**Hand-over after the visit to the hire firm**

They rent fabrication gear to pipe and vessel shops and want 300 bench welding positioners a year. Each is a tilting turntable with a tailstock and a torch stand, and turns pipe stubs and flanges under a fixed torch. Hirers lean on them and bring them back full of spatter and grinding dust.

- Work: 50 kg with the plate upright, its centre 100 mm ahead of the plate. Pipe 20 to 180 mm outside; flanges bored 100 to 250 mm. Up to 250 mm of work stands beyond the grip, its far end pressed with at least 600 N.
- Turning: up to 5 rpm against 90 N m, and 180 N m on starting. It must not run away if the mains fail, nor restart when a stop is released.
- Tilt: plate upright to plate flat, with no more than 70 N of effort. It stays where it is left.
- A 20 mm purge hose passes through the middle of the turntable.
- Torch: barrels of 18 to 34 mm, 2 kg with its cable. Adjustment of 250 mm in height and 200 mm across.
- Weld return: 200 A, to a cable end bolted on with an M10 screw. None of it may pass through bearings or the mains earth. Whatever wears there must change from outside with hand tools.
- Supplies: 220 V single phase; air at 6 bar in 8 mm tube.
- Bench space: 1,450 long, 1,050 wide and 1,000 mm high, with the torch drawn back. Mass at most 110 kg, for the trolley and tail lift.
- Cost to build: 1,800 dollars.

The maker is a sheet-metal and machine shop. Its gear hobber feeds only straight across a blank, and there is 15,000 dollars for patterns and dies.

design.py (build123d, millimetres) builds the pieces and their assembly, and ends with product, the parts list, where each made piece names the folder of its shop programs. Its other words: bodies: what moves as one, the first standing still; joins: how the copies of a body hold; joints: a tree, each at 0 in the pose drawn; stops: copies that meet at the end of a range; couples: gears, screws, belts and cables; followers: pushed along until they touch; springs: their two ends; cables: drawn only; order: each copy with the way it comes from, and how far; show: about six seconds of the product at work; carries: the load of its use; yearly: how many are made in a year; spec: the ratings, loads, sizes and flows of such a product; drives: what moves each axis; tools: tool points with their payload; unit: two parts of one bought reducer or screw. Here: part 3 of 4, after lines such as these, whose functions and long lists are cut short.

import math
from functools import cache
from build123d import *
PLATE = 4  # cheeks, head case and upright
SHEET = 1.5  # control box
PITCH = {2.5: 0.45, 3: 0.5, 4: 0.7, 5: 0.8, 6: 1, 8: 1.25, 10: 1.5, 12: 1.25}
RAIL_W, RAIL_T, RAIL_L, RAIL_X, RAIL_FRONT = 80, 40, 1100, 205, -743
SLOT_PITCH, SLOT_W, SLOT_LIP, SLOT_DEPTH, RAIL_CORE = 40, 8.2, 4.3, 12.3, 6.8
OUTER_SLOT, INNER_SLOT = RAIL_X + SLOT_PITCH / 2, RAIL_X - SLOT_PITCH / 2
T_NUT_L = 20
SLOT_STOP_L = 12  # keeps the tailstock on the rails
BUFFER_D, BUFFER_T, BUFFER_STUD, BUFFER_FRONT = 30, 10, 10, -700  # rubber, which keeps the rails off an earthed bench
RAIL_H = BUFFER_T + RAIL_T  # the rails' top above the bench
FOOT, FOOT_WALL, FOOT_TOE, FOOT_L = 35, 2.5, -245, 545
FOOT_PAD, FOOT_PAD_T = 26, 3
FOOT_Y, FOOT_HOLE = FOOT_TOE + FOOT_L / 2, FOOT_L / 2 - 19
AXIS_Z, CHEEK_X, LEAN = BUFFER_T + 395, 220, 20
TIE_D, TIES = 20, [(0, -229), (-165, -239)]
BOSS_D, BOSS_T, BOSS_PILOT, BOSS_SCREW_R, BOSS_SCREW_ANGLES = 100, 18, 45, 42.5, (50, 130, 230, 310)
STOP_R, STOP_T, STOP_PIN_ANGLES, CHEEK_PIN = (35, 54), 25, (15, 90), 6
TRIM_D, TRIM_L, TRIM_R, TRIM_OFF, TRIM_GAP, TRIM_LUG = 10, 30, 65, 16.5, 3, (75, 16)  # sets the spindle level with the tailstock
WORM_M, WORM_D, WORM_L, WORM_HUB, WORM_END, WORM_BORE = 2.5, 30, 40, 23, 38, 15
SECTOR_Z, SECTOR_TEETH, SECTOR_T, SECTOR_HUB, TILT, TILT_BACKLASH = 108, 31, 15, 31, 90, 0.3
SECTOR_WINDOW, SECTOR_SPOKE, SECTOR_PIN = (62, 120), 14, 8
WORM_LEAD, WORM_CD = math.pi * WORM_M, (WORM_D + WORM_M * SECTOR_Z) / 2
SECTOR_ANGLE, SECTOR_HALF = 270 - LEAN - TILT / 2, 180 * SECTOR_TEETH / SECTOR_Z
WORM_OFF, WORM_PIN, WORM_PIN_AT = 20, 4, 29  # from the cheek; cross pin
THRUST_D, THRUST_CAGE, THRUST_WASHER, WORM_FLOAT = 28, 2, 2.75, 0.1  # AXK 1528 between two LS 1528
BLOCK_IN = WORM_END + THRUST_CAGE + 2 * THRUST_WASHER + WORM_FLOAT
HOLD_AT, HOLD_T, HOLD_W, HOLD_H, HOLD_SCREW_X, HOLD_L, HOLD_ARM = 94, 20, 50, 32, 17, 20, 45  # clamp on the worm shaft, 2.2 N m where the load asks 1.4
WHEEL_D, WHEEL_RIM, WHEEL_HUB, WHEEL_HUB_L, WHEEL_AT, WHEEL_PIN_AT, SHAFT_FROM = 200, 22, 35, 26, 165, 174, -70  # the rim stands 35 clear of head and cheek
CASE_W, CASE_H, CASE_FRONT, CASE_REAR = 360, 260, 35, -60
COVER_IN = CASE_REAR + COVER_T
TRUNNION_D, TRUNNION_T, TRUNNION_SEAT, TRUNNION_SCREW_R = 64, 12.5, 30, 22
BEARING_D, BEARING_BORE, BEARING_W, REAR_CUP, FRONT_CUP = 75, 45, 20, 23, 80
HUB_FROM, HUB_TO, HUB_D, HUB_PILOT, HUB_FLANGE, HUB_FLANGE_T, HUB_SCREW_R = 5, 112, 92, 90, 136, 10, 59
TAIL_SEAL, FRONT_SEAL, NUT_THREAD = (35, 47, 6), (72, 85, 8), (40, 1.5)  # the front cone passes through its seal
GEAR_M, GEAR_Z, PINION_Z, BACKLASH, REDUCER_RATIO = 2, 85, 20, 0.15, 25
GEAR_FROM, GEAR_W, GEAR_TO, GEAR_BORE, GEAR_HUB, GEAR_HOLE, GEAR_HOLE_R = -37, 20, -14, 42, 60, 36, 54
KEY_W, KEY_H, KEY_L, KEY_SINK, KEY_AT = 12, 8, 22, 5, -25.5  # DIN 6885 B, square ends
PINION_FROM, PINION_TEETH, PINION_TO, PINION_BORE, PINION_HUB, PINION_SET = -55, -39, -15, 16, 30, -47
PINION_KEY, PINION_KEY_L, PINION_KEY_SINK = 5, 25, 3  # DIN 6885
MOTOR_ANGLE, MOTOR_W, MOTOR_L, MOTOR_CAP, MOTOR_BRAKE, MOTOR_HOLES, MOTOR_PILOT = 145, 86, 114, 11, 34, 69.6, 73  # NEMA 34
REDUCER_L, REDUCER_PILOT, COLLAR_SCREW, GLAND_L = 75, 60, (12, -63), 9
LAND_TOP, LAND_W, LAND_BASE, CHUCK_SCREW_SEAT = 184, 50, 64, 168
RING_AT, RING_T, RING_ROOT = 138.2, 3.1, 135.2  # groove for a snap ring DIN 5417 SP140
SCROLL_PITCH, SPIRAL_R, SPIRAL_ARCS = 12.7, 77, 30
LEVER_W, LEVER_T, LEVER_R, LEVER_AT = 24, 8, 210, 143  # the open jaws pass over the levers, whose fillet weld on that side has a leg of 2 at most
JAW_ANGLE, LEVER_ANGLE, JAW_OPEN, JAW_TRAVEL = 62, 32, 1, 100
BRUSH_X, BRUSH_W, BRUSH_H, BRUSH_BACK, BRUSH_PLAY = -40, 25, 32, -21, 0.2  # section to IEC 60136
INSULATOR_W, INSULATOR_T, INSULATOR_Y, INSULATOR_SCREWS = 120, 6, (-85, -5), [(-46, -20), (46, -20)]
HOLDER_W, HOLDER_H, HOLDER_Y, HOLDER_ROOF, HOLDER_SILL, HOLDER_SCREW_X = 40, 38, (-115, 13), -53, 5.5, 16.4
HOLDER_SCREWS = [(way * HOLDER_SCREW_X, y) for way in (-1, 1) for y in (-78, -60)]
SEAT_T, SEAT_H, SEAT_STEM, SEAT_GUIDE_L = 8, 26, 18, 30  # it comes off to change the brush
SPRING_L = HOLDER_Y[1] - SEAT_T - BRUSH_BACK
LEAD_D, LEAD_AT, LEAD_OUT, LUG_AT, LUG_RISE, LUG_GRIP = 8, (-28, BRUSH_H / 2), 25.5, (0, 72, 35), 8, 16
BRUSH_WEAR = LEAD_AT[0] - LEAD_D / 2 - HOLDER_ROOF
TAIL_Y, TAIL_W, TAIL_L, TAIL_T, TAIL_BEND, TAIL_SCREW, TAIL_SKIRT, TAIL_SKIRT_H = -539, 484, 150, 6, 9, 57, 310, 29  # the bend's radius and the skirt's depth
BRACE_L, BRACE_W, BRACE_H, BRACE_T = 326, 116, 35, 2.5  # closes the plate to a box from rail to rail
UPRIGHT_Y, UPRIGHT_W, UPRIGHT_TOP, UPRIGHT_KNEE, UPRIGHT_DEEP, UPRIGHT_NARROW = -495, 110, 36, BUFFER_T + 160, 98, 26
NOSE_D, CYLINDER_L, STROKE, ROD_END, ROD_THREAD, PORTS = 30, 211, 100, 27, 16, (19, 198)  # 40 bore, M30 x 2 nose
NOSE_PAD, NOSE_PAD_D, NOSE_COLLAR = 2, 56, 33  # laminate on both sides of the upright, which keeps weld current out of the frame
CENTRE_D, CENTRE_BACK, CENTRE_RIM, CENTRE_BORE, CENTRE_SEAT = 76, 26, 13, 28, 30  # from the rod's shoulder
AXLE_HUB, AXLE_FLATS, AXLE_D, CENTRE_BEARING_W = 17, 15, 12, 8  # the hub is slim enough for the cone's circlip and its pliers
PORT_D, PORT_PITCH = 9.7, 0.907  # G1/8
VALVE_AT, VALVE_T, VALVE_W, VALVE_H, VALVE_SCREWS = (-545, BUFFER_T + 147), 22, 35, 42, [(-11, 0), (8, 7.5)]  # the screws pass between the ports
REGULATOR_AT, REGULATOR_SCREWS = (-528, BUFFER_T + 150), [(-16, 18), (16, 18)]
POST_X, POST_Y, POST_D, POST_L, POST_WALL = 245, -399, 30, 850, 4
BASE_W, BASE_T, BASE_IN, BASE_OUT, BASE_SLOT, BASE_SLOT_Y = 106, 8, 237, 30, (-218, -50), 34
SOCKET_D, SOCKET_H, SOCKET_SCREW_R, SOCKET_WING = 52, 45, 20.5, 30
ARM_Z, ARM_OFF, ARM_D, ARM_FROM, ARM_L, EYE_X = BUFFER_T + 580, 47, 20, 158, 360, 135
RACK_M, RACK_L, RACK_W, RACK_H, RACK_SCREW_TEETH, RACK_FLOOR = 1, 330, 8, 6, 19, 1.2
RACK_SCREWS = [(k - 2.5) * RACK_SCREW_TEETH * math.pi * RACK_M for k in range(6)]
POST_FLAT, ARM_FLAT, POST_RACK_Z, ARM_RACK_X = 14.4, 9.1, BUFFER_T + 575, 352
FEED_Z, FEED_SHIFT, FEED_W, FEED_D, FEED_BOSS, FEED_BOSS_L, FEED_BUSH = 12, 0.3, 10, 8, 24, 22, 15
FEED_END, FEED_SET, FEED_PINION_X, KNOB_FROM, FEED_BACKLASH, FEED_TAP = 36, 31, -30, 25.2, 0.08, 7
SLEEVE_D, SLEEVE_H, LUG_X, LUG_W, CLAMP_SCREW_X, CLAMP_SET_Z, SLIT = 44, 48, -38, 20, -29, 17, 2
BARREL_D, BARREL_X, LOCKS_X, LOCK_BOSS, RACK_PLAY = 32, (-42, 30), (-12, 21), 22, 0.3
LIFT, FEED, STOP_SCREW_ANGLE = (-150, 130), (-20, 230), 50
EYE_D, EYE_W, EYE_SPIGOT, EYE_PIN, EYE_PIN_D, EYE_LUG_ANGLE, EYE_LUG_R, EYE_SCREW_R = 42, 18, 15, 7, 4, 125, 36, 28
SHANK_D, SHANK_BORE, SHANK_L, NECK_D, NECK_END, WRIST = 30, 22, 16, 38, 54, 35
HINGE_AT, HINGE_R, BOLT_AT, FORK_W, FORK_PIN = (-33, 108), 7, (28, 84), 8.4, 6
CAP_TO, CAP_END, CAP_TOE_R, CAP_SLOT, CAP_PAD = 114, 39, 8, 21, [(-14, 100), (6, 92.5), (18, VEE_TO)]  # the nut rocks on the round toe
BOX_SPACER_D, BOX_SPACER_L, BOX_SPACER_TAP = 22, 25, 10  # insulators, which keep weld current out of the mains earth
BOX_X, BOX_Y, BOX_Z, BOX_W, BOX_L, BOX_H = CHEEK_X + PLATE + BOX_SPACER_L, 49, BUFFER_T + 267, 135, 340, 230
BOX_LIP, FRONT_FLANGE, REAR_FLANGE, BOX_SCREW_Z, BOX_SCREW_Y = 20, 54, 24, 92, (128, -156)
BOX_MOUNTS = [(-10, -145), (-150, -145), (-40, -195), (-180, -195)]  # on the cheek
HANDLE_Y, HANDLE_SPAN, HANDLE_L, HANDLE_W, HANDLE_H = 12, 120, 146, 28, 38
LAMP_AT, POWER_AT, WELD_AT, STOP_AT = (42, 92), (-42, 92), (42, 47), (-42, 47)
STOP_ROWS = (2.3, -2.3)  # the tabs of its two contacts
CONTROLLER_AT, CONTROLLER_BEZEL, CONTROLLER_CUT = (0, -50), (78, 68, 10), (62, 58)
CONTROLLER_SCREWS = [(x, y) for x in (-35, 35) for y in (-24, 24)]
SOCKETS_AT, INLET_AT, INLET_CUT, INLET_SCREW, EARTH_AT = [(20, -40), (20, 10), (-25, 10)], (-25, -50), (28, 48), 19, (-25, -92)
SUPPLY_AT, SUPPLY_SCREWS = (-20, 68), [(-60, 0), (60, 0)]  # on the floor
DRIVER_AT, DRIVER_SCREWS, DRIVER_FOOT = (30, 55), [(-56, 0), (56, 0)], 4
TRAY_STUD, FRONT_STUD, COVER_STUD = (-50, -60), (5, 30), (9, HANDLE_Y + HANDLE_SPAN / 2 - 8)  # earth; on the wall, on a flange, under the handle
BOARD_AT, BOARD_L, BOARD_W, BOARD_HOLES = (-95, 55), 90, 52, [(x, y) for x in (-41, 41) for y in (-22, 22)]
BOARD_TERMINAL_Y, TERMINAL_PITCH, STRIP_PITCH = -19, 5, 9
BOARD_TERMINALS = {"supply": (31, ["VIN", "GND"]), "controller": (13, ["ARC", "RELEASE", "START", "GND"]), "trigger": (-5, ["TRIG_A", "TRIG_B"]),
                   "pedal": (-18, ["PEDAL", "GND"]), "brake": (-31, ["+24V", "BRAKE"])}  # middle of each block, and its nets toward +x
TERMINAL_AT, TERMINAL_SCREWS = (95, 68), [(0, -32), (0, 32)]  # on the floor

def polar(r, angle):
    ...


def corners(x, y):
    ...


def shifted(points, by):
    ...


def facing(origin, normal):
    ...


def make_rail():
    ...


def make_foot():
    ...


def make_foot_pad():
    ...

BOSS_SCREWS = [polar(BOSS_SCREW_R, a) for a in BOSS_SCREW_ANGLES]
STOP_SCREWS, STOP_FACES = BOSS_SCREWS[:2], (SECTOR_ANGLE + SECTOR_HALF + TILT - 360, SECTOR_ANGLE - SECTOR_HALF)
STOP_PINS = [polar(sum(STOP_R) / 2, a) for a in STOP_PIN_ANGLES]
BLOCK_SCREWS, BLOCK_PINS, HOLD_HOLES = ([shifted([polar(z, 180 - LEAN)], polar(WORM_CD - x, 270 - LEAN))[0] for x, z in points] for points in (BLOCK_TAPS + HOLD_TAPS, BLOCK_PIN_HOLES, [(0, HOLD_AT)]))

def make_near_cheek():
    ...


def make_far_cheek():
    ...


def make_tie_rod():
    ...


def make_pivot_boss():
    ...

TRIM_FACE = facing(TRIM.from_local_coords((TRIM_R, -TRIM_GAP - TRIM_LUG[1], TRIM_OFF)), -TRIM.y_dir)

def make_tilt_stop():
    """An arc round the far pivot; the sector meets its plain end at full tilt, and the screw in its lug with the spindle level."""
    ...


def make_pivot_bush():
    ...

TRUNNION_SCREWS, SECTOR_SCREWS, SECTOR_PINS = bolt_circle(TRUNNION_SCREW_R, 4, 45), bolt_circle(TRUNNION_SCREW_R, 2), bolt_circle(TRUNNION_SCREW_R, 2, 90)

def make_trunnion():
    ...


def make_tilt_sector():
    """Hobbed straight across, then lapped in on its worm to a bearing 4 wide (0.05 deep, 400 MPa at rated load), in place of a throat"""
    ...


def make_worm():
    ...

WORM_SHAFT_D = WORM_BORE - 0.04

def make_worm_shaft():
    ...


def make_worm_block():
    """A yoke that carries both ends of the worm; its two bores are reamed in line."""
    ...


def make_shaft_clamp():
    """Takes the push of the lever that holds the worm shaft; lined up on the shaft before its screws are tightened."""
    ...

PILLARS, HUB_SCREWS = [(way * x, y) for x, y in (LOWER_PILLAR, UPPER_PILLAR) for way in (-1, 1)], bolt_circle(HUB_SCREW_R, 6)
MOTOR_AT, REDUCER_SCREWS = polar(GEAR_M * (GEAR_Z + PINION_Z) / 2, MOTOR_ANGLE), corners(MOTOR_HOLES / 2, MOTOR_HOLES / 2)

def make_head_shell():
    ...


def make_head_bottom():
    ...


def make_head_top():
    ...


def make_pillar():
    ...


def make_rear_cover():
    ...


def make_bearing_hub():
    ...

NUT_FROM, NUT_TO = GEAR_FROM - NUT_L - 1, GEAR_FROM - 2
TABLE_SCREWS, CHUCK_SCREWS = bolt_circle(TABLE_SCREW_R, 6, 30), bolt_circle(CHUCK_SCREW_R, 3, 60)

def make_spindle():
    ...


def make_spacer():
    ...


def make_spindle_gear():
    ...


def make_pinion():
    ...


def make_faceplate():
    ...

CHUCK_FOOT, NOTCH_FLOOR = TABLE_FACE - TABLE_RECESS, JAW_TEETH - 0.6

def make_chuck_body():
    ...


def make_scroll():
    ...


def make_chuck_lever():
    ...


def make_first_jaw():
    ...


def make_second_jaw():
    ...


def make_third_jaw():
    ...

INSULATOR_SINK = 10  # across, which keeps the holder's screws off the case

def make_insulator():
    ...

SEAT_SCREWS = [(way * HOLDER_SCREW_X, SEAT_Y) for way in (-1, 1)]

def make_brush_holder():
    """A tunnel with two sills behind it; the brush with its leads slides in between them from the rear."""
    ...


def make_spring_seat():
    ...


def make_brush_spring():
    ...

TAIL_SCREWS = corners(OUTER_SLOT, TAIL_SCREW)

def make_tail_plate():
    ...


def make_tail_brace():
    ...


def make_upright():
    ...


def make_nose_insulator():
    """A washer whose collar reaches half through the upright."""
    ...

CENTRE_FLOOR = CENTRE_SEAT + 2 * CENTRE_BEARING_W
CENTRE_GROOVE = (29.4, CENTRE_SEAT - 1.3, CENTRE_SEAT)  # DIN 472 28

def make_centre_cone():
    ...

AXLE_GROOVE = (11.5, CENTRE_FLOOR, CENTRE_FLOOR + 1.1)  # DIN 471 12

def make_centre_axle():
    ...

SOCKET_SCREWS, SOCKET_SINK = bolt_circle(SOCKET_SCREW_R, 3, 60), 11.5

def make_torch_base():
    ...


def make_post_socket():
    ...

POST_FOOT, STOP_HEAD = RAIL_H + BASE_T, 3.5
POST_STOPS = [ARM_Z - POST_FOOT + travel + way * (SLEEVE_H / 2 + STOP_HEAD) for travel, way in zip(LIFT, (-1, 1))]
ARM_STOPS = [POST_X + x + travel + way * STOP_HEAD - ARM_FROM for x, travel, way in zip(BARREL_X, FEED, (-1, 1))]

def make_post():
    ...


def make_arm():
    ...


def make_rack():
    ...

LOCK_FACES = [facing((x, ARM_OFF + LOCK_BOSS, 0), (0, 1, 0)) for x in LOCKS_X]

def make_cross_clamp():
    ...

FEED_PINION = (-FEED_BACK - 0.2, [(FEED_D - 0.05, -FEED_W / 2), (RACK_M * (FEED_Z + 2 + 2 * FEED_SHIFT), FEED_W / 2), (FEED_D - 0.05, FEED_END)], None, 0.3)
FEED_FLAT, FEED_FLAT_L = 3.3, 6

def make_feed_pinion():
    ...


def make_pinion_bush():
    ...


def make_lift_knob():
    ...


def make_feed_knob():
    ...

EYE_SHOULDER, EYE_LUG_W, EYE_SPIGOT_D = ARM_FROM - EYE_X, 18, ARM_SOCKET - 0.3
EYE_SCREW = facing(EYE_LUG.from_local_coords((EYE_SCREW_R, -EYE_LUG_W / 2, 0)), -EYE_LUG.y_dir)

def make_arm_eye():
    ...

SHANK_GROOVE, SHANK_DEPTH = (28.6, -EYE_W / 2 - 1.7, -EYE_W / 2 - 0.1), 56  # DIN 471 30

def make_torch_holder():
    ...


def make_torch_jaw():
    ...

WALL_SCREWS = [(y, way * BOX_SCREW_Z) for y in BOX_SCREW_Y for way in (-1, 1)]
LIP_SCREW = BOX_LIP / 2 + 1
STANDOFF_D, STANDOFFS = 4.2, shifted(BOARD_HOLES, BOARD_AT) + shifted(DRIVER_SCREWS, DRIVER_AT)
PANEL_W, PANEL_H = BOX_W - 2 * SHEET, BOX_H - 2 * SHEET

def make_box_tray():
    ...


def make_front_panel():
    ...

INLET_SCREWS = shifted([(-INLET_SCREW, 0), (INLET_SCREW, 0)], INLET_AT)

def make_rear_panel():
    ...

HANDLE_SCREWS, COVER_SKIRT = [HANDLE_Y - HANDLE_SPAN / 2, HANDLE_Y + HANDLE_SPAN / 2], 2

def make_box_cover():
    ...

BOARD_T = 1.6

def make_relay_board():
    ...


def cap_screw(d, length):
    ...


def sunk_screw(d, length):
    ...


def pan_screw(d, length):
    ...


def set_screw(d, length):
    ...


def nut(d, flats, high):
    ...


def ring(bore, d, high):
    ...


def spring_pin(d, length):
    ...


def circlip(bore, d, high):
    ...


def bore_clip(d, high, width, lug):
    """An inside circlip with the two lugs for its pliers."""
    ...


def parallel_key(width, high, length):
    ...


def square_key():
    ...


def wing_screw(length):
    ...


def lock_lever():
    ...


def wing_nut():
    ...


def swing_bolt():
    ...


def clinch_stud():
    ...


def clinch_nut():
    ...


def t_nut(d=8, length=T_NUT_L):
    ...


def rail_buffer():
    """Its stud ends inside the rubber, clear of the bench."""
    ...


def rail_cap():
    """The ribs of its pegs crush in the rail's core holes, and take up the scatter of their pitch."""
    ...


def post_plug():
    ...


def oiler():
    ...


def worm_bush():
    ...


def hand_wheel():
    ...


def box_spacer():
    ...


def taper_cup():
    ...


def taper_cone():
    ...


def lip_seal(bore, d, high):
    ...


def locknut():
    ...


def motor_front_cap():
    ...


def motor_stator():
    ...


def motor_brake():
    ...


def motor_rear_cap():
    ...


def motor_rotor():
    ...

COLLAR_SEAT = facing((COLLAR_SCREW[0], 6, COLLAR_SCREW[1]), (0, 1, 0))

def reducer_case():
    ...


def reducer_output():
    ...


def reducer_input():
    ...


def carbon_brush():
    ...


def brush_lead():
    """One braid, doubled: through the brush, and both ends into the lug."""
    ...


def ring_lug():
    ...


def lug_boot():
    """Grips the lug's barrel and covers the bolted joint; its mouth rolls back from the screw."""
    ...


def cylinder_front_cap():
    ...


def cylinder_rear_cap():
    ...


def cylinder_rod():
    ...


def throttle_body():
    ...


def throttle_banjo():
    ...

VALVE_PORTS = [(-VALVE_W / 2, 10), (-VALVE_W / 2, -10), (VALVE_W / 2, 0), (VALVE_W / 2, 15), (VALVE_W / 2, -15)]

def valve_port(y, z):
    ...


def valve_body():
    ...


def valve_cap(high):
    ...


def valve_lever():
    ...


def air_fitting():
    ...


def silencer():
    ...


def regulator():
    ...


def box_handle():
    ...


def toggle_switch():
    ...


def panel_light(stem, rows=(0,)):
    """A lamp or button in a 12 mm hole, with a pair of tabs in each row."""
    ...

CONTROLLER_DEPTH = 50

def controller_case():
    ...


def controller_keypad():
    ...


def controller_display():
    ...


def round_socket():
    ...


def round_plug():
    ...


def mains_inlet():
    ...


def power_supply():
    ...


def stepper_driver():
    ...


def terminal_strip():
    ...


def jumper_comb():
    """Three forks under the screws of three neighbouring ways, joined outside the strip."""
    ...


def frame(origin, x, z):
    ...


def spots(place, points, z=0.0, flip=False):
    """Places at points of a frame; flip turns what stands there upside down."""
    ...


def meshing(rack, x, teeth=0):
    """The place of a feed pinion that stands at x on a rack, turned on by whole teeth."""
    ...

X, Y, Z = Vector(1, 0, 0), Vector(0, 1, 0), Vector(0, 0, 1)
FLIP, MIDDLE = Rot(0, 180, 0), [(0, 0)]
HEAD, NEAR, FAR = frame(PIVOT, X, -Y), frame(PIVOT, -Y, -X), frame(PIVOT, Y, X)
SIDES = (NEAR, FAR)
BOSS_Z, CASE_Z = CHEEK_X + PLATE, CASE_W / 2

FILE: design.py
WORM_AXIS = NEAR * frame((*polar(WORM_CD, 270 - LEAN), WORM_OFF - CHEEK_X), (*polar(1, 90 - LEAN), 0), (*polar(1, 180 - LEAN), 0))
WORM_ENDS, TILT_STOP, SECTOR_FACE = (WORM_AXIS, WORM_AXIS * FLIP), NEAR * Pos(0, 0, -CHEEK_X), CASE_Z + TRUNNION_T + SECTOR_T
TABLE = HEAD * Rot(0, 0, JAW_ANGLE)
SCROLL = TABLE * Rot(0, 0, LEVER_ANGLE)
JAWS = [TABLE * Rot(0, 0, 120 * k) * Pos(JAW_OPEN, 0, 0) for k in range(3)]
DRIVE = HEAD * Pos(*MOTOR_AT, 0)
PINION_AXIS = DRIVE * Rot(0, 0, MOTOR_ANGLE + 180 + 180 / PINION_Z + (MOTOR_ANGLE - JAW_ANGLE) * GEAR_Z / PINION_Z)
MOTOR = DRIVE * Pos(0, 0, CASE_REAR - REDUCER_L)
CASE_TOP = Pos(BRUSH_X, 0, AXIS_Z + CASE_H / 2)
HOLDER = CASE_TOP * Pos(0, 0, INSULATOR_T)
LUG = HOLDER * Pos(LUG_AT) * Rot(LUG_RISE, 0, 0)
FOOT_BOLTS = shifted(corners(OUTER_SLOT, FOOT_HOLE), (0, FOOT_Y))
BUFFERS = FOOT_BOLTS + [(x, BUFFER_FRONT) for x in (-OUTER_SLOT, OUTER_SLOT)]
TAIL_BOLTS = shifted(TAIL_SCREWS, (0, TAIL_Y))
SLOT_STOPS = [(x, RAIL_FRONT + SLOT_STOP_L / 2) for x in (-OUTER_SLOT, OUTER_SLOT)]
BASE_BOLTS = [(INNER_SLOT, POST_Y + way * BASE_SLOT_Y) for way in (1, -1)]
BASE_STOP = [(POST_X + BASE_SLOT[0] + 40, POST_Y + BASE_SLOT_Y)]
UPRIGHT = frame((0, UPRIGHT_Y, AXIS_Z), X, -Y)
CYLINDER = frame((0, UPRIGHT_Y - PLATE - NOSE_PAD, AXIS_Z), -X, Y)
CENTRE = CYLINDER * Pos(0, 0, ROD_END)
THROTTLES = [Pos(0, UPRIGHT_Y - PLATE - NOSE_PAD - y, AXIS_Z + 25) * Rot(0, 0, a) for y, a in zip(PORTS, (-50, 68))]
VALVE, VALVE_THROW = Pos(-UPRIGHT_W / 2, *VALVE_AT), 8
VALVE_PIVOT = VALVE * Pos(-VALVE_T - 12 * math.sin(math.radians(VALVE_THROW)), 0, -VALVE_H / 2 - 13)
REGULATOR = Pos(UPRIGHT_W / 2, *REGULATOR_AT)
AIR_FITTINGS = [*(VALVE * Location(valve_port(*p)) for p in VALVE_PORTS[:3]), *(REGULATOR * Location(facing((20, 22 * way, 0), (0, way, 0))) for way in (1, -1))]
POST = Pos(POST_X, POST_Y, 0)
CARRIAGE = POST * Pos(0, 0, ARM_Z)
ARM = frame((ARM_FROM, POST_Y + ARM_OFF, ARM_Z), -Y, X)
RACKS = [frame((POST_X + POST_FLAT, POST_Y, POST_RACK_Z), -Z, X), frame((ARM_RACK_X, POST_Y + ARM_OFF - ARM_FLAT, ARM_Z), X, -Y)]
FEEDS = [meshing(RACKS[0], POST_RACK_Z - ARM_Z, 7), meshing(RACKS[1], POST_X + FEED_PINION_X - ARM_RACK_X)]
EYE = frame((EYE_X, POST_Y + ARM_OFF, ARM_Z), X, Y)
TORCH = EYE * Rot(0, 0, 180 + WRIST)
WALL = frame((-BOX_X, BOX_Y, BOX_Z), -Y, -X)
FLOOR = frame((-BOX_X, BOX_Y, BOX_Z - BOX_H / 2 + SHEET), -Y, Z)
COVER = frame((-BOX_X - BOX_W, BOX_Y, BOX_Z), Y, X)
ROOF = Pos(-BOX_X - BOX_W / 2, BOX_Y, BOX_Z + BOX_H / 2)
FRONT = frame((-BOX_X - BOX_W / 2, BOX_Y - BOX_L / 2, BOX_Z), -X, Y)
REAR = frame((-BOX_X - BOX_W / 2, BOX_Y + BOX_L / 2, BOX_Z), X, -Y)
CONTROLLER = FRONT * Pos(*CONTROLLER_AT, 0) * FLIP
BONDING_STUDS = [WALL * Pos(*TRAY_STUD, 0), FRONT * Location(facing((PANEL_W / 2, *FRONT_STUD), -X)), ROOF * Pos(*COVER_STUD, 0) * FLIP]
EARTH_POINTS = [REAR * Pos(*EARTH_AT, 0), *BONDING_STUDS]
SUPPLY, TERMINALS = (FLOOR * Pos(x, -y, 0) for x, y in (SUPPLY_AT, TERMINAL_AT))
STANDOFF_L, NUT_T, WASHER_T, TOOTHED_T = 8, 2.5, 1.6, 0.5
WORLD = Location()

if __name__ == "__main__":
    rail, cap, foot, pad, t_block, tie, boss, bush, oil, trunnion = make_rail(), rail_cap(), make_foot(), make_foot_pad(), t_nut(), make_tie_rod(), make_pivot_boss(), make_pivot_bush(), oiler(), make_trunnion()
    sleeve, pillar, cup, cone, lever, rack, feed_pinion = worm_bush(), make_pillar(), taper_cup(), taper_cone(), make_chuck_lever(), make_rack(), make_feed_pinion()
    pinion_bush, insulator, throttle, banjo, fitting, muffler, toggle, socket = make_pinion_bush(), box_spacer(), throttle_body(), throttle_banjo(), air_fitting(), silencer(), toggle_switch(), round_socket()
    washer, toothed_washer, small_nut = ring(8.4, 16, WASHER_T), ring(4.3, 8, TOOTHED_T), nut(4, 7, 3.2)
    taper_places = [HEAD * Pos(0, 0, FRONT_CUP), HEAD * Pos(0, 0, REAR_CUP) * FLIP]
    assembly = Compound(children=[
        *[frame((x, RAIL_FRONT, RAIL_H - RAIL_T / 2), -X, Y) * rail for x in (-RAIL_X, RAIL_X)],  # Rail
        *[frame((x, y, RAIL_H - RAIL_T / 2), X, way * Y) * cap for y, way in ((RAIL_FRONT, -1), (RAIL_FRONT + RAIL_L, 1)) for x in (-RAIL_X, RAIL_X)],  # Rail cap
        *[p * rail_buffer() for p in spots(WORLD, BUFFERS, BUFFER_T, True)],  # Rail buffer
        *[p * t_block for p in spots(WORLD, FOOT_BOLTS + BASE_BOLTS + TAIL_BOLTS, RAIL_H - SLOT_LIP) + spots(WORLD, BUFFERS, BUFFER_T + SLOT_LIP, True)],  # T-nut
        *[p * t_nut(6, SLOT_STOP_L) for p in spots(WORLD, SLOT_STOPS, RAIL_H - SLOT_LIP)],  # Slot stop
        *[p * set_screw(6, 12) for p in spots(WORLD, SLOT_STOPS, RAIL_H - SLOT_DEPTH + 12)],  # Slot stop screw
        *[Pos(x, FOOT_Y, RAIL_H + FOOT / 2) * foot for x in (-OUTER_SLOT, OUTER_SLOT)],  # Foot
        *[p * pad for p in spots(WORLD, FOOT_BOLTS, RAIL_H + FOOT_WALL)],  # Foot pad
        *[p * cap_screw(8, 16) for p in spots(WORLD, FOOT_BOLTS, RAIL_H + FOOT_WALL + FOOT_PAD_T)],  # Foot screw
        NEAR * Pos(0, 0, CHEEK_X) * make_near_cheek(),  # Near cheek-1
        FAR * Pos(0, 0, CHEEK_X) * make_far_cheek(),  # Far cheek-1
        *[p * tie for p in spots(NEAR, TIES, -CHEEK_X)],  # Tie rod
        *[p * cap_screw(8, 16) for p in spots(NEAR, TIES, BOSS_Z) + spots(NEAR, TIES, -BOSS_Z, True)],  # Tie screw
        *[side * Pos(0, 0, BOSS_Z) * boss for side in SIDES],  # Pivot boss
        *[side * Pos(0, 0, BOSS_Z) * bush for side in SIDES],  # Pivot bush
        *[side * Location(facing((0, BOSS_D / 2, BOSS_Z + BOSS_T / 2), Y)) * oil for side in SIDES],  # Oiler
        *[p * cap_screw(8, 12) for p in spots(NEAR, BOSS_SCREWS, CHEEK_X, True) + spots(FAR, BOSS_SCREWS[2:], CHEEK_X, True)],  # Boss screw
        TILT_STOP * make_tilt_stop(),  # Tilt stop-1
        *[p * washer for p in spots(TILT_STOP, STOP_SCREWS, STOP_T)],  # Tilt stop washer
        *[p * cap_screw(8, 40) for p in spots(TILT_STOP, STOP_SCREWS, STOP_T + WASHER_T)],  # Tilt stop screw
        *[p * spring_pin(CHEEK_PIN, 28) for p in spots(TILT_STOP, STOP_PINS, -PLATE)],  # Tilt stop pin
        TILT_STOP * Location(TRIM_FACE.offset(TRIM_L - TRIM_LUG[1] - TRIM_GAP)) * set_screw(TRIM_D, TRIM_L),  # Trim screw-1
        TILT_STOP * Location(TRIM_FACE) * nut(TRIM_D, 16, 5),  # Trim nut-1
        WORM_AXIS * make_worm_block(),  # Worm block-1
        WORM_AXIS * make_shaft_clamp(),  # Shaft clamp-1
        WORM_AXIS * frame((0, WORM_SHAFT_D / 2 + HOLD_L, HOLD_AT), -X, Y) * lock_lever(),  # Tilt lock-1
        *[p * sleeve for p in WORM_ENDS],  # Worm bush
        *[p * cap_screw(6, 12) for p in spots(NEAR, BLOCK_SCREWS, -BOSS_Z, True)],  # Block screw
        *[p * spring_pin(CHEEK_PIN, 16) for p in spots(NEAR, BLOCK_PINS, -BOSS_Z)],  # Block pin
        *[p * Pos(0, 0, WORM_END) * ring(WORM_BORE, THRUST_D, THRUST_WASHER + THRUST_CAGE) for p in WORM_ENDS],  # Thrust cage
        *[p * Pos(0, 0, BLOCK_IN - THRUST_WASHER) * ring(WORM_BORE + 0.1, THRUST_D, THRUST_WASHER) for p in WORM_ENDS],  # Thrust washer
        WORM_AXIS * make_worm(),  # Worm-1
        WORM_AXIS * make_worm_shaft(),  # Worm shaft-1
        WORM_AXIS * Pos(-11, 0, WORM_PIN_AT) * Rot(0, 90, 0) * spring_pin(WORM_PIN, 22),  # Worm pin-1
        WORM_AXIS * Pos(0, 0, WHEEL_AT) * hand_wheel(),  # Hand wheel-1
        WORM_AXIS * Pos(-WHEEL_HUB / 2, 0, WHEEL_PIN_AT) * Rot(0, 90, 0) * spring_pin(WORM_PIN, WHEEL_HUB),  # Wheel pin-1
        HEAD * Pos(0, 0, CASE_FRONT) * FLIP * make_head_shell(),  # Head shell-1
        Pos(0, 0, AXIS_Z + CASE_H / 2 - PLATE) * make_head_top(),  # Head top-1
        Pos(0, 0, AXIS_Z - CASE_H / 2) * make_head_bottom(),  # Head bottom-1
        *[side * Pos(0, 0, CASE_Z) * trunnion for side in SIDES],  # Trunnion
        *[p * cap_screw(8, 16) for side in SIDES for p in spots(side, TRUNNION_SCREWS, CASE_Z - PLATE, True)],  # Trunnion screw

        NEAR * Pos(0, 0, SECTOR_T / 2 - SECTOR_FACE) * Rot(0, 0, SECTOR_ANGLE) * make_tilt_sector(),  # Tilt sector-1
        *[p * cap_screw(8, 25) for p in spots(FAR, SECTOR_SCREWS, SECTOR_FACE)],  # Sector screw
        *[p * spring_pin(SECTOR_PIN, 32) for p in spots(FAR, SECTOR_PINS, SECTOR_FACE, True)],  # Sector pin
        *[p * pillar for p in spots(HEAD, PILLARS, COVER_IN)],  # Pillar
        *[p * washer for p in spots(HEAD, PILLARS, CASE_FRONT) + spots(HEAD, PILLARS, CASE_REAR, True)],  # Pillar washer
        *[p * cap_screw(8, 16) for p in spots(HEAD, PILLARS, CASE_FRONT + WASHER_T) + spots(HEAD, PILLARS, CASE_REAR - WASHER_T, True)],  # Pillar screw
        HEAD * Pos(0, 0, CASE_REAR) * make_rear_cover(),  # Rear cover-1
        HEAD * make_bearing_hub(),  # Bearing hub-1
        *[p * cap_screw(8, 12) for p in spots(HEAD, HUB_SCREWS, CASE_FRONT - PLATE, True)],  # Hub screw
        *[p * cup for p in taper_places],  # Bearing cup
        *[p * cone for p in taper_places],  # Bearing cone
        HEAD * Pos(0, 0, HUB_TO - FRONT_SEAL[2]) * lip_seal(*FRONT_SEAL),  # Front seal-1
        HEAD * Pos(0, 0, CASE_REAR + TAIL_SEAL[2]) * FLIP * lip_seal(*TAIL_SEAL),  # Rear seal-1
        TABLE * make_spindle(),  # Spindle-1
        TABLE * make_spacer(),  # Spacer-1
        TABLE * Pos(GEAR_BORE / 2 - KEY_SINK, 0, KEY_AT) * square_key(),  # Gear key-1
        TABLE * make_spindle_gear(),  # Spindle gear-1
        TABLE * Pos(0, 0, GEAR_FROM) * FLIP * locknut(),  # Locknut-1
        DRIVE * Pos(0, 0, CASE_REAR) * reducer_case(),  # Reducer case-1
        PINION_AXIS * Pos(0, 0, CASE_REAR) * reducer_output(),  # Reducer output-1
        DRIVE * Pos(0, 0, CASE_REAR) * reducer_input(),  # Reducer input-1
        DRIVE * Pos(0, 0, CASE_REAR) * Location(COLLAR_SEAT) * cap_screw(4, 16),  # Collar screw-1
        *[p * cap_screw(6, 20) for p in spots(DRIVE, REDUCER_SCREWS, COVER_IN)],  # Reducer screw
        PINION_AXIS * Pos(PINION_BORE / 2 - PINION_KEY_SINK, 0, (PINION_FROM + PINION_TO) / 2) * parallel_key(PINION_KEY, PINION_KEY, PINION_KEY_L),  # Pinion key-1
        PINION_AXIS * make_pinion(),  # Pinion-1
        PINION_AXIS * Location(facing((0, PINION_BORE / 2 + 6, PINION_SET), Y)) * set_screw(6, 6),  # Pinion screw-1
        MOTOR * motor_front_cap(),  # Motor front cap-1
        MOTOR * Pos(0, 0, -MOTOR_CAP) * motor_stator(),  # Motor stator-1
        MOTOR * Pos(0, 0, MOTOR_CAP + MOTOR_BRAKE - MOTOR_L) * motor_brake(),  # Motor brake-1
        MOTOR * Pos(0, 0, MOTOR_CAP - MOTOR_L) * motor_rear_cap(),  # Motor rear cap-1
        MOTOR * motor_rotor(),  # Motor rotor-1
        *[p * cap_screw(5, 20) for p in spots(MOTOR, REDUCER_SCREWS, -MOTOR_CAP, True)],  # Motor screw
        TABLE * make_faceplate(),  # Faceplate-1
        *[p * sunk_screw(8, 20) for p in spots(TABLE, TABLE_SCREWS, CHUCK_FOOT - 0.04)],  # Faceplate screw
        TABLE * make_chuck_body(),  # Chuck body-1
        *[p * cap_screw(8, 40) for p in spots(TABLE, CHUCK_SCREWS, CHUCK_SCREW_SEAT)],  # Chuck screw
        TABLE * Pos(0, 0, RING_AT) * circlip(RING_ROOT, 149.7, 2.8),  # Scroll ring-1
        SCROLL * make_scroll(),  # Scroll-1
        *[SCROLL * Rot(0, 0, a) * Pos(0, 0, LEVER_AT) * lever for a in (0, 180)],  # Chuck lever
        JAWS[0] * make_first_jaw(),  # First jaw-1
        JAWS[1] * make_second_jaw(),  # Second jaw-1
        JAWS[2] * make_third_jaw(),  # Third jaw-1
        CASE_TOP * make_insulator(),  # Insulator-1
        *[p * clinch_nut() for p in spots(CASE_TOP, INSULATOR_SCREWS, -PLATE, True)],  # Clinch nut
        *[p * ring(6.4, 12, WASHER_T) for p in spots(HOLDER, INSULATOR_SCREWS)],  # Insulator washer
        *[p * cap_screw(6, 16) for p in spots(HOLDER, INSULATOR_SCREWS, WASHER_T)],  # Insulator screw
        HOLDER * make_brush_holder(),  # Brush holder-1
        *[p * sunk_screw(3, 12) for p in spots(CASE_TOP, HOLDER_SCREWS, INSULATOR_SINK / 2 - 3.36, True)],  # Holder screw
        HOLDER * carbon_brush(),  # Brush-1
        HOLDER * Location(facing((0, BRUSH_BACK, BRUSH_H / 2), Y)) * make_brush_spring(),  # Brush spring-1
        HOLDER * frame((0, HOLDER_Y[1], 0), X, -Y) * make_spring_seat(),  # Spring seat-1
        *[p * pan_screw(3, 25) for p in spots(HOLDER, SEAT_SCREWS, SEAT_H)],  # Seat screw
        HOLDER * Location(facing((0, HOLDER_Y[1], BRUSH_H / 2), Y)) * pan_screw(5, SEAT_GUIDE_L),  # Spring guide-1
        HOLDER * brush_lead(),  # Brush lead-1
        LUG * ring_lug(),  # Ring lug-1
        LUG * frame((0, 0, 0), X, Y) * lug_boot(),  # Lug boot-1
        Pos(0, TAIL_Y, RAIL_H + TAIL_T) * FLIP * make_tail_plate(),  # Tail plate-1
        Pos(0, TAIL_Y, RAIL_H - BRACE_H) * make_tail_brace(),  # Tail brace-1
        *[p * washer for p in spots(WORLD, BASE_BOLTS + BASE_STOP, POST_FOOT) + spots(WORLD, TAIL_BOLTS, RAIL_H + TAIL_T)],  # Washer
        *[p * cap_screw(8, 16) for p in spots(WORLD, TAIL_BOLTS, RAIL_H + TAIL_T + WASHER_T)],  # Tail screw
        UPRIGHT * make_upright(),  # Upright-1
        CYLINDER * cylinder_front_cap(),  # Cylinder front cap-1
        CYLINDER * Pos(0, 0, 26 - CYLINDER_L) * ring(40, 45, CYLINDER_L - 53),  # Cylinder barrel-1
        CYLINDER * cylinder_rear_cap(),  # Cylinder rear cap-1
        CYLINDER * cylinder_rod(),  # Cylinder rod-1
        *[p * make_nose_insulator() for p in (CYLINDER, CYLINDER * Pos(0, 0, PLATE + 2 * NOSE_PAD) * FLIP)],  # Nose insulator
        CYLINDER * Pos(0, 0, PLATE + 2 * NOSE_PAD) * nut(NOSE_D, 38, 8),  # Nose nut-1
        *[p * throttle for p in THROTTLES],  # Throttle
        *[p * banjo for p in THROTTLES],  # Throttle banjo
        *[p * Pos(0, 0, -1) * ring(PORT_D, 16, 1) for p in THROTTLES],  # Throttle seal
        CENTRE * make_centre_axle(),  # Centre axle-1
        *[CENTRE * Pos(0, 0, CENTRE_SEAT + k * CENTRE_BEARING_W) * ring(AXLE_D, 17.1, CENTRE_BEARING_W) for k in (0, 1)],  # Centre inner ring
        *[CENTRE * Pos(0, 0, CENTRE_SEAT + k * CENTRE_BEARING_W) * ring(17.3, CENTRE_BORE, CENTRE_BEARING_W) for k in (0, 1)],  # Centre outer ring
        CENTRE * Pos(0, 0, CENTRE_FLOOR) * circlip(AXLE_GROOVE[0], 16, 1),  # Axle clip-1
        CENTRE * make_centre_cone(),  # Centre cone-1
        CENTRE * Pos(0, 0, CENTRE_SEAT - 1.2) * bore_clip(CENTRE_GROOVE[0], 1.2, 2.9, 4.8),  # Cone clip-1
        VALVE * valve_body(),  # Valve body-1
        VALVE * Pos(0, 0, VALVE_H / 2) * valve_cap(14),  # Valve top cap-1
        VALVE * Pos(0, 0, -VALVE_H / 2 - 26) * valve_cap(26),  # Valve lever cap-1
        VALVE_PIVOT * Rot(0, -90 - VALVE_THROW, 0) * valve_lever(),  # Valve lever-1
        *[VALVE * Location(facing((-VALVE_T, y, z), -X)) * pan_screw(4, 30) for y, z in VALVE_SCREWS],  # Valve screw
        *[VALVE * Location(facing((PLATE, y, z), X)) * small_nut for y, z in VALVE_SCREWS],  # Valve nut
        *[p * fitting for p in AIR_FITTINGS],  # Air fitting
        *[VALVE * Location(valve_port(*p)) * muffler for p in VALVE_PORTS[3:]],  # Silencer
        REGULATOR * regulator(),  # Regulator-1
        *[REGULATOR * Location(facing((-PLATE, y, z), -X)) * pan_screw(4, 12) for y, z in REGULATOR_SCREWS],  # Regulator screw
        POST * Pos(0, 0, RAIL_H) * make_torch_base(),  # Torch base-1
        *[p * cap_screw(8, 20) for p in spots(WORLD, BASE_BOLTS + BASE_STOP, POST_FOOT + WASHER_T)],  # Base screw
        Pos(*BASE_STOP[0], RAIL_H - 6.8) * nut(8, 13, 6.8),  # Base stop nut-1
        POST * Pos(0, 0, POST_FOOT) * make_post_socket(),  # Post socket-1
        *[p * sunk_screw(5, 16) for p in spots(POST, SOCKET_SCREWS, RAIL_H + 0.15, True)],  # Socket screw
        POST * Location(facing((0, POST_D / 2 + 16, POST_FOOT + SOCKET_WING), Y)) * wing_screw(16),  # Lock screw-1
        POST * Pos(0, 0, POST_FOOT) * make_post(),  # Post-1
        POST * Pos(0, 0, POST_FOOT + POST_L) * post_plug(),  # Post plug-1
        ARM * make_arm(),  # Arm-1
        *[p * rack for p in RACKS],  # Rack
        *[p * cap_screw(2.5, 5) for r in RACKS for p in spots(r, [(x, 0) for x in RACK_SCREWS], RACK_FLOOR)],  # Rack screw
        *[POST * Rot(0, 0, STOP_SCREW_ANGLE) * Location(facing((POST_D / 2, 0, POST_FOOT + z), X)) * cap_screw(4, 5) for z in POST_STOPS],  # Stop screw
        *[ARM * Location(facing((-ARM_D / 2, 0, z), -X)) * cap_screw(4, 5) for z in ARM_STOPS],  # Stop screw
        CARRIAGE * make_cross_clamp(),  # Cross clamp-1
        CARRIAGE * Location(facing((CLAMP_SCREW_X, -LUG_W / 2, 0), -Y)) * Rot(0, 0, 40) * wing_screw(20),  # Clamp screw-1
        *[CARRIAGE * Location(facing((CLAMP_SCREW_X, -LUG_W / 2, way * CLAMP_SET_Z), -Y)) * pan_screw(4, 20) for way in (1, -1)],  # Sleeve screw
        CARRIAGE * Location(LOCK_FACES[0].offset(ARM_D / 2 + 16 - LOCK_BOSS)) * wing_screw(16),  # Lock screw-2
        CARRIAGE * Location(LOCK_FACES[1].offset(ARM_D / 2 + 16 - LOCK_BOSS)) * wing_screw(16),  # Lock screw-3
        *[p * feed_pinion for p in FEEDS],  # Feed pinion
        *[p * pinion_bush for p in FEEDS],  # Pinion bush
        FEEDS[0] * make_lift_knob(),  # Lift knob-1
        FEEDS[1] * make_feed_knob(),  # Feed knob-1
        FEEDS[1] * Pos(0, 0, FEED_PINION[0]) * FLIP * ring(4.3, 12, 1),  # Shaft washer-1
        FEEDS[1] * Pos(0, 0, FEED_PINION[0] - 1) * FLIP * pan_screw(4, 6),  # Shaft screw-1
        *[p * Location(facing((FEED_FLAT + 6, 0, FEED_SET), X)) * set_screw(4, 6) for p in FEEDS],  # Knob screw
        EYE * make_arm_eye(),  # Arm eye-1
        EYE * Pos(EYE_SHOULDER + EYE_PIN, 0, -9) * spring_pin(EYE_PIN_D, 18),  # Eye pin-1
        EYE * Location(EYE_SCREW) * Rot(0, 0, 50) * wing_screw(20),  # Clamp screw-2
        TORCH * make_torch_holder(),  # Torch holder-1
        TORCH * Pos(0, 0, SHANK_GROOVE[2] - 1.5) * circlip(SHANK_GROOVE[0], 35, 1.5),  # Shank clip-1
        TORCH * make_torch_jaw(),  # Torch jaw-1
        *[TORCH * Location(facing((x, -15, z), Y)) * spring_pin(FORK_PIN, 30) for x, z in (HINGE_AT, BOLT_AT)],  # Fork pin
        TORCH * Pos(BOLT_AT[0], 0, BOLT_AT[1]) * swing_bolt(),  # Swing bolt-1
        TORCH * Pos(BOLT_AT[0], 0, CAP_TO) * Rot(0, 0, 60) * wing_nut(),  # Wing nut-1
        *[p * insulator for p in spots(NEAR, BOX_MOUNTS, BOSS_Z)],  # Box spacer
        *[p * ring(6.4, 12, WASHER_T) for p in spots(NEAR, BOX_MOUNTS, BOX_X + SHEET)],  # Box washer
        *[p * cap_screw(6, 12) for p in spots(NEAR, BOX_MOUNTS, CHEEK_X, True) + spots(NEAR, BOX_MOUNTS, BOX_X + SHEET + WASHER_T)],  # Box screw
        WALL * make_box_tray(),  # Box tray-1
        FRONT * make_front_panel(),  # Front panel-1
        REAR * make_rear_panel(),  # Rear panel-1
        COVER * make_box_cover(),  # Box cover-1
        *[p * pan_screw(3.5, 9.5) for p in spots(WALL, WALL_SCREWS, 0, True) + spots(WALL, WALL_SCREWS, BOX_W) + spots(ROOF, [(BOX_W / 2 - LIP_SCREW, -y) for y in BOX_SCREW_Y]) + spots(REAR, INLET_SCREWS, -3, True)],  # Sheet screw
        ROOF * Pos(0, HANDLE_Y, 0) * box_handle(),  # Handle-1
        *[p * cap_screw(6, 20) for p in spots(ROOF, [(0, y) for y in HANDLE_SCREWS], 10)],  # Handle screw
        *[p * nut(6, 10, 5.2) for p in spots(ROOF, [(0, y) for y in HANDLE_SCREWS], -SHEET - 5.2)],  # Handle nut
        *[p * toggle for p in spots(FRONT, [POWER_AT, WELD_AT], 0, True)],  # Toggle
        spots(FRONT, [LAMP_AT], 0, True)[0] * panel_light(5),  # Pilot lamp-1
        spots(FRONT, [STOP_AT], 0, True)[0] * panel_light(10, STOP_ROWS),  # Stop button-1
        *[p * nut(12, 15, NUT_T) for p in spots(FRONT, [POWER_AT, WELD_AT], -NUT_T) + spots(FRONT, [LAMP_AT, STOP_AT], SHEET)],  # Panel nut
        CONTROLLER * controller_case(),  # Controller-1
        CONTROLLER * Pos(0, 0, CONTROLLER_BEZEL[2] - 1) * controller_keypad(),  # Controller keypad-1
        CONTROLLER * Pos(0, 14, CONTROLLER_BEZEL[2] - 1) * controller_display(),  # Controller display-1
        *[p * pan_screw(3, 6) for p in spots(FRONT, shifted(CONTROLLER_SCREWS, CONTROLLER_AT), SHEET)],  # Controller screw
        spots(REAR, SOCKETS_AT, 0, True)[0] * socket,  # Motor socket-1
        *[p * socket for p in spots(REAR, SOCKETS_AT[1:], 0, True)],  # Signal socket
        *[p * nut(16, 19, NUT_T) for p in spots(REAR, SOCKETS_AT, SHEET)],  # Socket nut
        spots(REAR, SOCKETS_AT, 0, True)[0] * round_plug(),  # Motor plug-1
        spots(REAR, [INLET_AT], 0, True)[0] * mains_inlet(),  # Mains inlet-1
        spots(REAR, [EARTH_AT], 0, True)[0] * pan_screw(4, 12),  # Earth stud-1
        *[p * clinch_stud() for p in BONDING_STUDS],  # Bonding stud
        *[p * Pos(0, 0, SHEET) * toothed_washer for p in EARTH_POINTS],  # Earth washer
        *[p * Pos(0, 0, SHEET + TOOTHED_T) * small_nut for p in EARTH_POINTS],  # Earth nut
        SUPPLY * power_supply(),  # Power supply-1
        TERMINALS * terminal_strip(),  # Terminal strip-1
        *[TERMINALS * Pos(0, way * 1.5 * STRIP_PITCH, 0) * jumper_comb() for way in (-1, 1)],  # Jumper comb
        *[p * pan_screw(3, 6) for p in spots(SUPPLY, SUPPLY_SCREWS, -SHEET, True) + spots(TERMINALS, TERMINAL_SCREWS, -SHEET, True)],  # Floor screw
        *[p * ring(3, STANDOFF_D, STANDOFF_L) for p in spots(WALL, STANDOFFS)],  # Standoff
        WALL * Pos(*DRIVER_AT, STANDOFF_L) * stepper_driver(),  # Stepper driver-1
        *[p * pan_screw(3, 10) for p in spots(WALL, shifted(DRIVER_SCREWS, DRIVER_AT), STANDOFF_L + DRIVER_FOOT)],  # Driver screw
        WALL * Pos(*BOARD_AT, STANDOFF_L) * make_relay_board(),  # Relay board-1
        *[p * pan_screw(3, 6) for p in spots(WALL, shifted(BOARD_HOLES, BOARD_AT), STANDOFF_L + BOARD_T)],  # Board screw
    ])


# ---------------------------------------------------------------- Product

BLUE, BLACK, EARTH, STEEL, ALUMINIUM = "#1462b8 paint", "blackened steel", "#7fb82e", "mild steel S235", "aluminium"
BEARING, REDUCER, STEPPER = "taper roller bearing 32009, 45 x 75 x 20", "planetary gearbox 86 mm, 25:1, 60 N m", "stepper motor NEMA 34, 4.5 N m, 4.2 A, with spring-applied brake 24 V 0.45 A, 2 N m"
THRUST_BEARING, STRIP = "needle thrust bearing AXK 1528 with two washers LS 1528", "terminal strip, six ways, 15 A, with two three-way jumper combs"
AIR_CYLINDER, HAND_VALVE, THROTTLE = "air cylinder 40 bore x 100 stroke, nose mount, 10 bar", "5/2 hand lever valve G1/8 with detent", "one-way throttle G1/8, 8 mm tube"
PULSE_UNIT = "single-axis stepper controller 24 V 3 W with keypad, display, start and stop inputs and two outputs"


def made(name, material, finish, **more):
    return {name: {"folder": name.lower().replace(" ", "_"), "material": material, "finish": finish, **more}}


def bought(name, what, finish=None, grams=None, **more):
    return {name: {"bought": what, **({"finish": finish} if finish else {}), **({"grams": grams} if grams else {}), **more}}


def thread(male, d, start, end, pitch=None):
    return {"male": male, "d": d, "pitch": pitch or PITCH[d], "from": list(start), "to": list(end)}


def along_z(male, d, z0, z1, pitch=None, points=MIDDLE):
    return [thread(male, d, (x, y, z0), (x, y, z1), pitch) for x, y in points]


def port(plane, depth=6):
    return thread(False, PORT_D, plane.origin, plane.origin - plane.z_dir * depth, PORT_PITCH)


def each(name, first, last=None):
    """Names of copies: 1 to first, or first to last."""
    return [f"{name}-{k}" for k in (range(first, last + 1) if last else range(1, first + 1))]


def one(*names):
    return [f"{name}-1" for name in names]


def point(place, *local):
    return list((place * Pos(*local or (0, 0, 0))).position)


def axis(place, way=Z):
    return list(Vector(point(place, *way)) - place.position)


def put(copies, way=None, travel=40, **more):
    return {"put": [copies] if isinstance(copies, str) else copies, **({"from": list(way), "travel": travel} if way is not None else {}), **more}


def group(name, *steps):
    return {"group": name, "steps": list(steps)}


def joint(name, kind, on, moves, at, way, span=None, **more):
    return {"name": name, "type": kind, "on": on, "moves": moves, "at": list(at), "axis": list(way), **({"range": list(span)} if span else {}), **more}


def cable(d, colour, leaves, arrives, **on):
    """leaves, arrives: its direction at the two ends; on: the points that lie on each body, in order. Heights in tuples count from the rails' underside."""
    bodies, points = zip(*((body, Vector(p) + Z * (BUFFER_T if isinstance(p, tuple) else 0)) for body, way in on.items() for p in way))
    ways = [leaves, *((b - a).normalized() + (c - b).normalized() for a, b, c in zip(points, points[1:], points[2:])), arrives]
    return {"d": d, "finish": f"{colour} plastic", "through": [[body, list(p), list(Vector(way).normalized())] for body, p, way in zip(bodies, points, ways)]}


def wire(colour, start, end, *via, d=2):
    """A lead inside the control box, from one terminal (point, way out) to another."""
    return cable(d, colour, start[1], -end[1], frame=[start[0], *via, end[0]])


def toggle_tab(at, x, y):
    return point(FRONT, at[0] + 5 * x, at[1] + 9 * y, SHEET + 28), Y


def light_tab(at, x, y=0):
    return point(FRONT, at[0] + 3 * x, at[1] + y, 33), Y


def supply_terminal(k):
    return point(SUPPLY, -72, 9.5 * (k - 3), 16), Z


def strip_terminal(k, side):
    return point(TERMINALS, 6 * side, STRIP_PITCH * (k - 2.5), 11.8 if side > 0 else 11), Z


def driver_terminal(x):
    return point(WALL, DRIVER_AT[0] + x, DRIVER_AT[1] - 48, STANDOFF_L + 26), -Z


def controller_terminal(x, y):
    return point(CONTROLLER, x, y, -CONTROLLER_DEPTH - 9), Y


def board_terminal(block, net=None):
    """The way of one net, or the middle of the block for a cable that takes all its ways."""
    x, nets = BOARD_TERMINALS[block]
    pin = nets.index(net) - (len(nets) - 1) / 2 if net else 0
    return point(WALL, BOARD_AT[0] + x + pin * TERMINAL_PITCH, BOARD_AT[1] + BOARD_TERMINAL_Y, STANDOFF_L + BOARD_T), -X


def socket_pin(k, x=0, y=0):
    return point(REAR, SOCKETS_AT[k][0] + x, SOCKETS_AT[k][1] + y, 14), -Y


def earth_point(k):
    return point(EARTH_POINTS[k], 0, 0, 10 if k else 12), Vector(axis(EARTH_POINTS[k]))


def earthed(k, way):
    """Steps that fit a bonding stud from the outside, and its washer and nut."""
    return [put(f"Bonding stud-{k}", way, 15), put(f"Earth washer-{k + 1}", -way, 15), put(f"Earth nut-{k + 1}", -way, 15)]


def inlet_tab(x, y):
    return point(REAR, INLET_AT[0] + x, INLET_AT[1] + y, 30), -Y


WORM_WAY, WORM_UP, TRIM_WAY, TORCH_T = Vector(axis(WORM_AXIS)), Vector(axis(WORM_AXIS, X)), axis(TILT_STOP * Location(TRIM_FACE)), Vector(axis(TORCH, Y))
PAYLOAD, THRUST = 50, 750  # kg with the table upright; N on the piston at 6 bar, of which its seals take a tenth
JAW_NAMES, JAW_RATE, FEED_RATE = ["First jaw", "Second jaw", "Third jaw"], SCROLL_PITCH / 360, math.radians(RACK_M * FEED_Z / 2)
STAND_TRAVEL = FOOT_TOE - POST_Y - BASE_W / 2
STAND_GAP = POST_Y - BASE_W / 2 - TAIL_Y - TAIL_L / 2 - math.sqrt((TAIL_BEND + TAIL_T) ** 2 - TAIL_BEND ** 2)
TAIL_TRAVEL = (RAIL_FRONT + SLOT_STOP_L - TAIL_Y + TAIL_SCREW + T_NUT_L / 2, STAND_TRAVEL + STAND_GAP)
BRUSH_RANGE = (SEAT_GUIDE_L - SEAT_T - SPRING_L, BRUSH_WEAR)
JAW_RANGE, BOLT_SWING, JAW_SWING, NUT_LOOSE = (-JAW_OPEN, JAW_TRAVEL), (-34, 130), 95, 4 * 360


def stand_side(k, side, cheek, out, *fixing):
    """One cheek on its foot, with its pivot bearing."""
    return [group(f"{side} boss", put(f"Pivot boss-{k}"), put(f"Pivot bush-{k}", -out), put(f"Oiler-{k}", Z)),
            group(f"{side} side", put(f"Foot-{k}"), put(f"{cheek}-1", Z), put(f"@{side} boss", out, 50), *fixing)]


product = {
    "name": "Welding positioner with rail bed, air tailstock and torch stand",
    "yearly": 300,
    "pieces": {
        **made("Rail", "aluminium 6063-T6", "anodised aluminium"),
        **made("Foot", STEEL, BLUE), **made("Foot pad", STEEL, "zinc steel"), **made("Near cheek", STEEL, BLUE), **made("Far cheek", STEEL, BLUE),
        **made("Tie rod", STEEL, BLACK), **made("Pivot boss", STEEL, BLACK), **made("Pivot bush", "phosphor bronze", "bronze"),
        **made("Tilt stop", STEEL, BLUE), **made("Worm block", STEEL, BLACK), **made("Shaft clamp", STEEL, BLACK), **made("Worm", "alloy steel 42CrMo4", "steel"), **made("Worm shaft", "steel C45", "steel"),
        **made("Head shell", STEEL, BLUE), **made("Head top", STEEL, BLUE), **made("Head bottom", STEEL, BLUE), **made("Rear cover", "aluminium 5052-H32", BLUE),
        **made("Trunnion", "steel C45", BLACK), **made("Tilt sector", "phosphor bronze", "bronze"), **made("Pillar", "free-cutting steel 11SMnPb30", BLACK),
        **made("Bearing hub", STEEL, BLUE), **made("Spindle", "steel C45", "steel", threads=along_z(True, NUT_THREAD[0], NUT_FROM, NUT_TO, NUT_THREAD[1])),
        **made("Spacer", "steel C45", "steel"), **made("Spindle gear", "steel C45", "steel"), **made("Pinion", "alloy steel 42CrMo4", "steel"),
        **made("Faceplate", STEEL, BLACK), **made("Chuck body", "cast iron", "#14875a paint"), **made("Scroll", "structural steel S355", BLACK), **made("Chuck lever", "structural steel S355", BLACK),
        **made("First jaw", "ductile iron", BLACK), **made("Second jaw", "ductile iron", BLACK), **made("Third jaw", "ductile iron", BLACK),
        **made("Insulator", "phenolic laminate", "#c39a52 plastic"), **made("Brush holder", "brass C360", "nickel"), **made("Spring seat", "brass C360", "nickel"), **made("Brush spring", "stainless steel 304", "stainless steel"),

        **made("Tail plate", "structural steel S355", BLUE), **made("Tail brace", STEEL, BLUE), **made("Upright", STEEL, BLUE), **made("Nose insulator", "phenolic laminate", "#c39a52 plastic"), **made("Centre axle", "steel C45", BLACK), **made("Centre cone", "steel C45", BLACK),
        **made("Torch base", STEEL, BLUE), **made("Post socket", STEEL, BLACK), **made("Post", STEEL, "chrome"), **made("Arm", STEEL, "chrome"), **made("Rack", "steel C45", "nickel"),
        **made("Cross clamp", "aluminium A356", ALUMINIUM), **made("Arm eye", "brass CC754S", "nickel"), **made("Torch holder", "aluminium A356", ALUMINIUM), **made("Torch jaw", "aluminium A356", ALUMINIUM),
        **made("Feed pinion", "steel C45", "steel"), **made("Pinion bush", "brass C360", "brass"), **made("Lift knob", "aluminium 6061-T6", ALUMINIUM), **made("Feed knob", "aluminium 6061-T6", ALUMINIUM),
        **made("Box tray", "steel DC01", BLUE), **made("Front panel", "steel DC01", "#e8eaf4 paint"),
        **made("Rear panel", "steel DC01", BLUE), **made("Box cover", "steel DC01", BLUE), **made("Relay board", "FR4", "green"),
        **{name: {"bought": size, "finish": BLACK} for size, names in {
            "ISO4762 M8x16": ["Foot screw", "Tie screw", "Trunnion screw", "Pillar screw", "Tail screw"], "ISO4762 M8x12": ["Hub screw", "Boss screw"], "ISO4762 M8x40": ["Tilt stop screw", "Chuck screw"], "ISO4762 M8x20": ["Base screw"], "ISO4762 M8x25": ["Sector screw"],
            "ISO4762 M6x12": ["Block screw", "Box screw"], "ISO4762 M6x16": ["Insulator screw"],
            "ISO4762 M6x20": ["Reducer screw", "Handle screw"], "ISO4762 M5x20": ["Motor screw"], "ISO4762 M4x5": ["Stop screw"], "ISO4762 M4x16": ["Collar screw"], "ISO4762 M2.5x5": ["Rack screw"],
            "ISO10642 M8x20": ["Faceplate screw"], "ISO10642 M5x16": ["Socket screw"], "ISO10642 M3x12": ["Holder screw"], "ISO4026 M6x6": ["Pinion screw"], "ISO4026 M4x6": ["Knob screw"],
            "ISO4026 M6x12": ["Slot stop screw"], "ISO4026 M10x30": ["Trim screw"], "ISO4035 M10": ["Trim nut"],
            "ISO7089 M6": ["Insulator washer", "Box washer"], "ISO7089 M8": ["Washer", "Tilt stop washer", "Pillar washer"], "ISO4032 M8": ["Base stop nut"]}.items() for name in names},
        **{name: {"bought": size} for size, names in {
            "ISO7045 M5x30": ["Spring guide"], "ISO7045 M4x30": ["Valve screw"], "ISO7045 M4x20": ["Sleeve screw"], "ISO7045 M4x12": ["Regulator screw", "Earth stud"], "ISO7045 M4x6": ["Shaft screw"], "ISO7045 M3x25": ["Seat screw"], "ISO7045 M3x10": ["Driver screw"],
            "ISO7045 M3x6": ["Controller screw", "Floor screw", "Board screw"], "TAPPING 3.5x9.5": ["Sheet screw"], "ISO4032 M6": ["Handle nut"], "ISO4032 M4": ["Earth nut", "Valve nut"], "DIN315 M6": ["Wing nut"],
            "CLINCH M6": ["Clinch nut"], "STUD M4x10": ["Bonding stud"], "STANDOFF M3x8": ["Standoff"], "BEARING 6001": ["Centre inner ring", "Centre outer ring"]}.items() for name in names},
        **{name: {"bought": f"spring pin ISO 8752 {size}", "material": "spring steel", "finish": BLACK} for name, size in [
            ("Worm pin", "4x22"), ("Wheel pin", "4x35"), ("Sector pin", "8x32"), ("Block pin", "6x16"), ("Tilt stop pin", "6x28"), ("Eye pin", "4x18"), ("Fork pin", "6x30")]},
        **bought("Shaft washer", "large washer ISO 7093 4", "zinc steel", material="steel"),
        **bought("Box spacer", "polyester standoff insulator, 25 high, M6 inserts at both ends", "#7a2018 plastic", 28,
                 threads=along_z(False, 6, 0, BOX_SPACER_TAP) + along_z(False, 6, BOX_SPACER_L, BOX_SPACER_L - BOX_SPACER_TAP)),
        **bought("Earth washer", "toothed lock washer DIN 6798 A4", "zinc steel", material="spring steel"),
        **bought("Rail cap", "end cap for 40 x 80 profile", "#30353a plastic", 14, material="PA6"),
        **bought("Rail buffer", "rubber buffer 30 x 10 with moulded-in stud M8x10 on one side", "black rubber", 15, threads=along_z(True, 8, 0, -BUFFER_STUD)),
        **bought("Post plug", "ribbed tube plug 30 x 4", "#c8ccd0 plastic", 5, material="PA6"),
        **bought("T-nut", "T-slot nut M8, slot 8", "zinc steel", 17, material="steel", threads=along_z(False, 8, 3.5, -6.8)),
        **bought("Slot stop", "short T-slot nut M6, slot 8", "zinc steel", 11, material="steel", threads=along_z(False, 6, 3.5, -6.8)),
        **bought("Oiler", "oil cup M6", BLACK, 8, threads=along_z(True, 6, 0, -6)),
        **bought("Worm bush", "flanged sintered bronze bush ISO 2795 15 x 21 x 20", "bronze", 28, material="sintered bronze"),
        **bought("Thrust cage", THRUST_BEARING, "steel", 13), **bought("Thrust washer", THRUST_BEARING, "steel", 9),
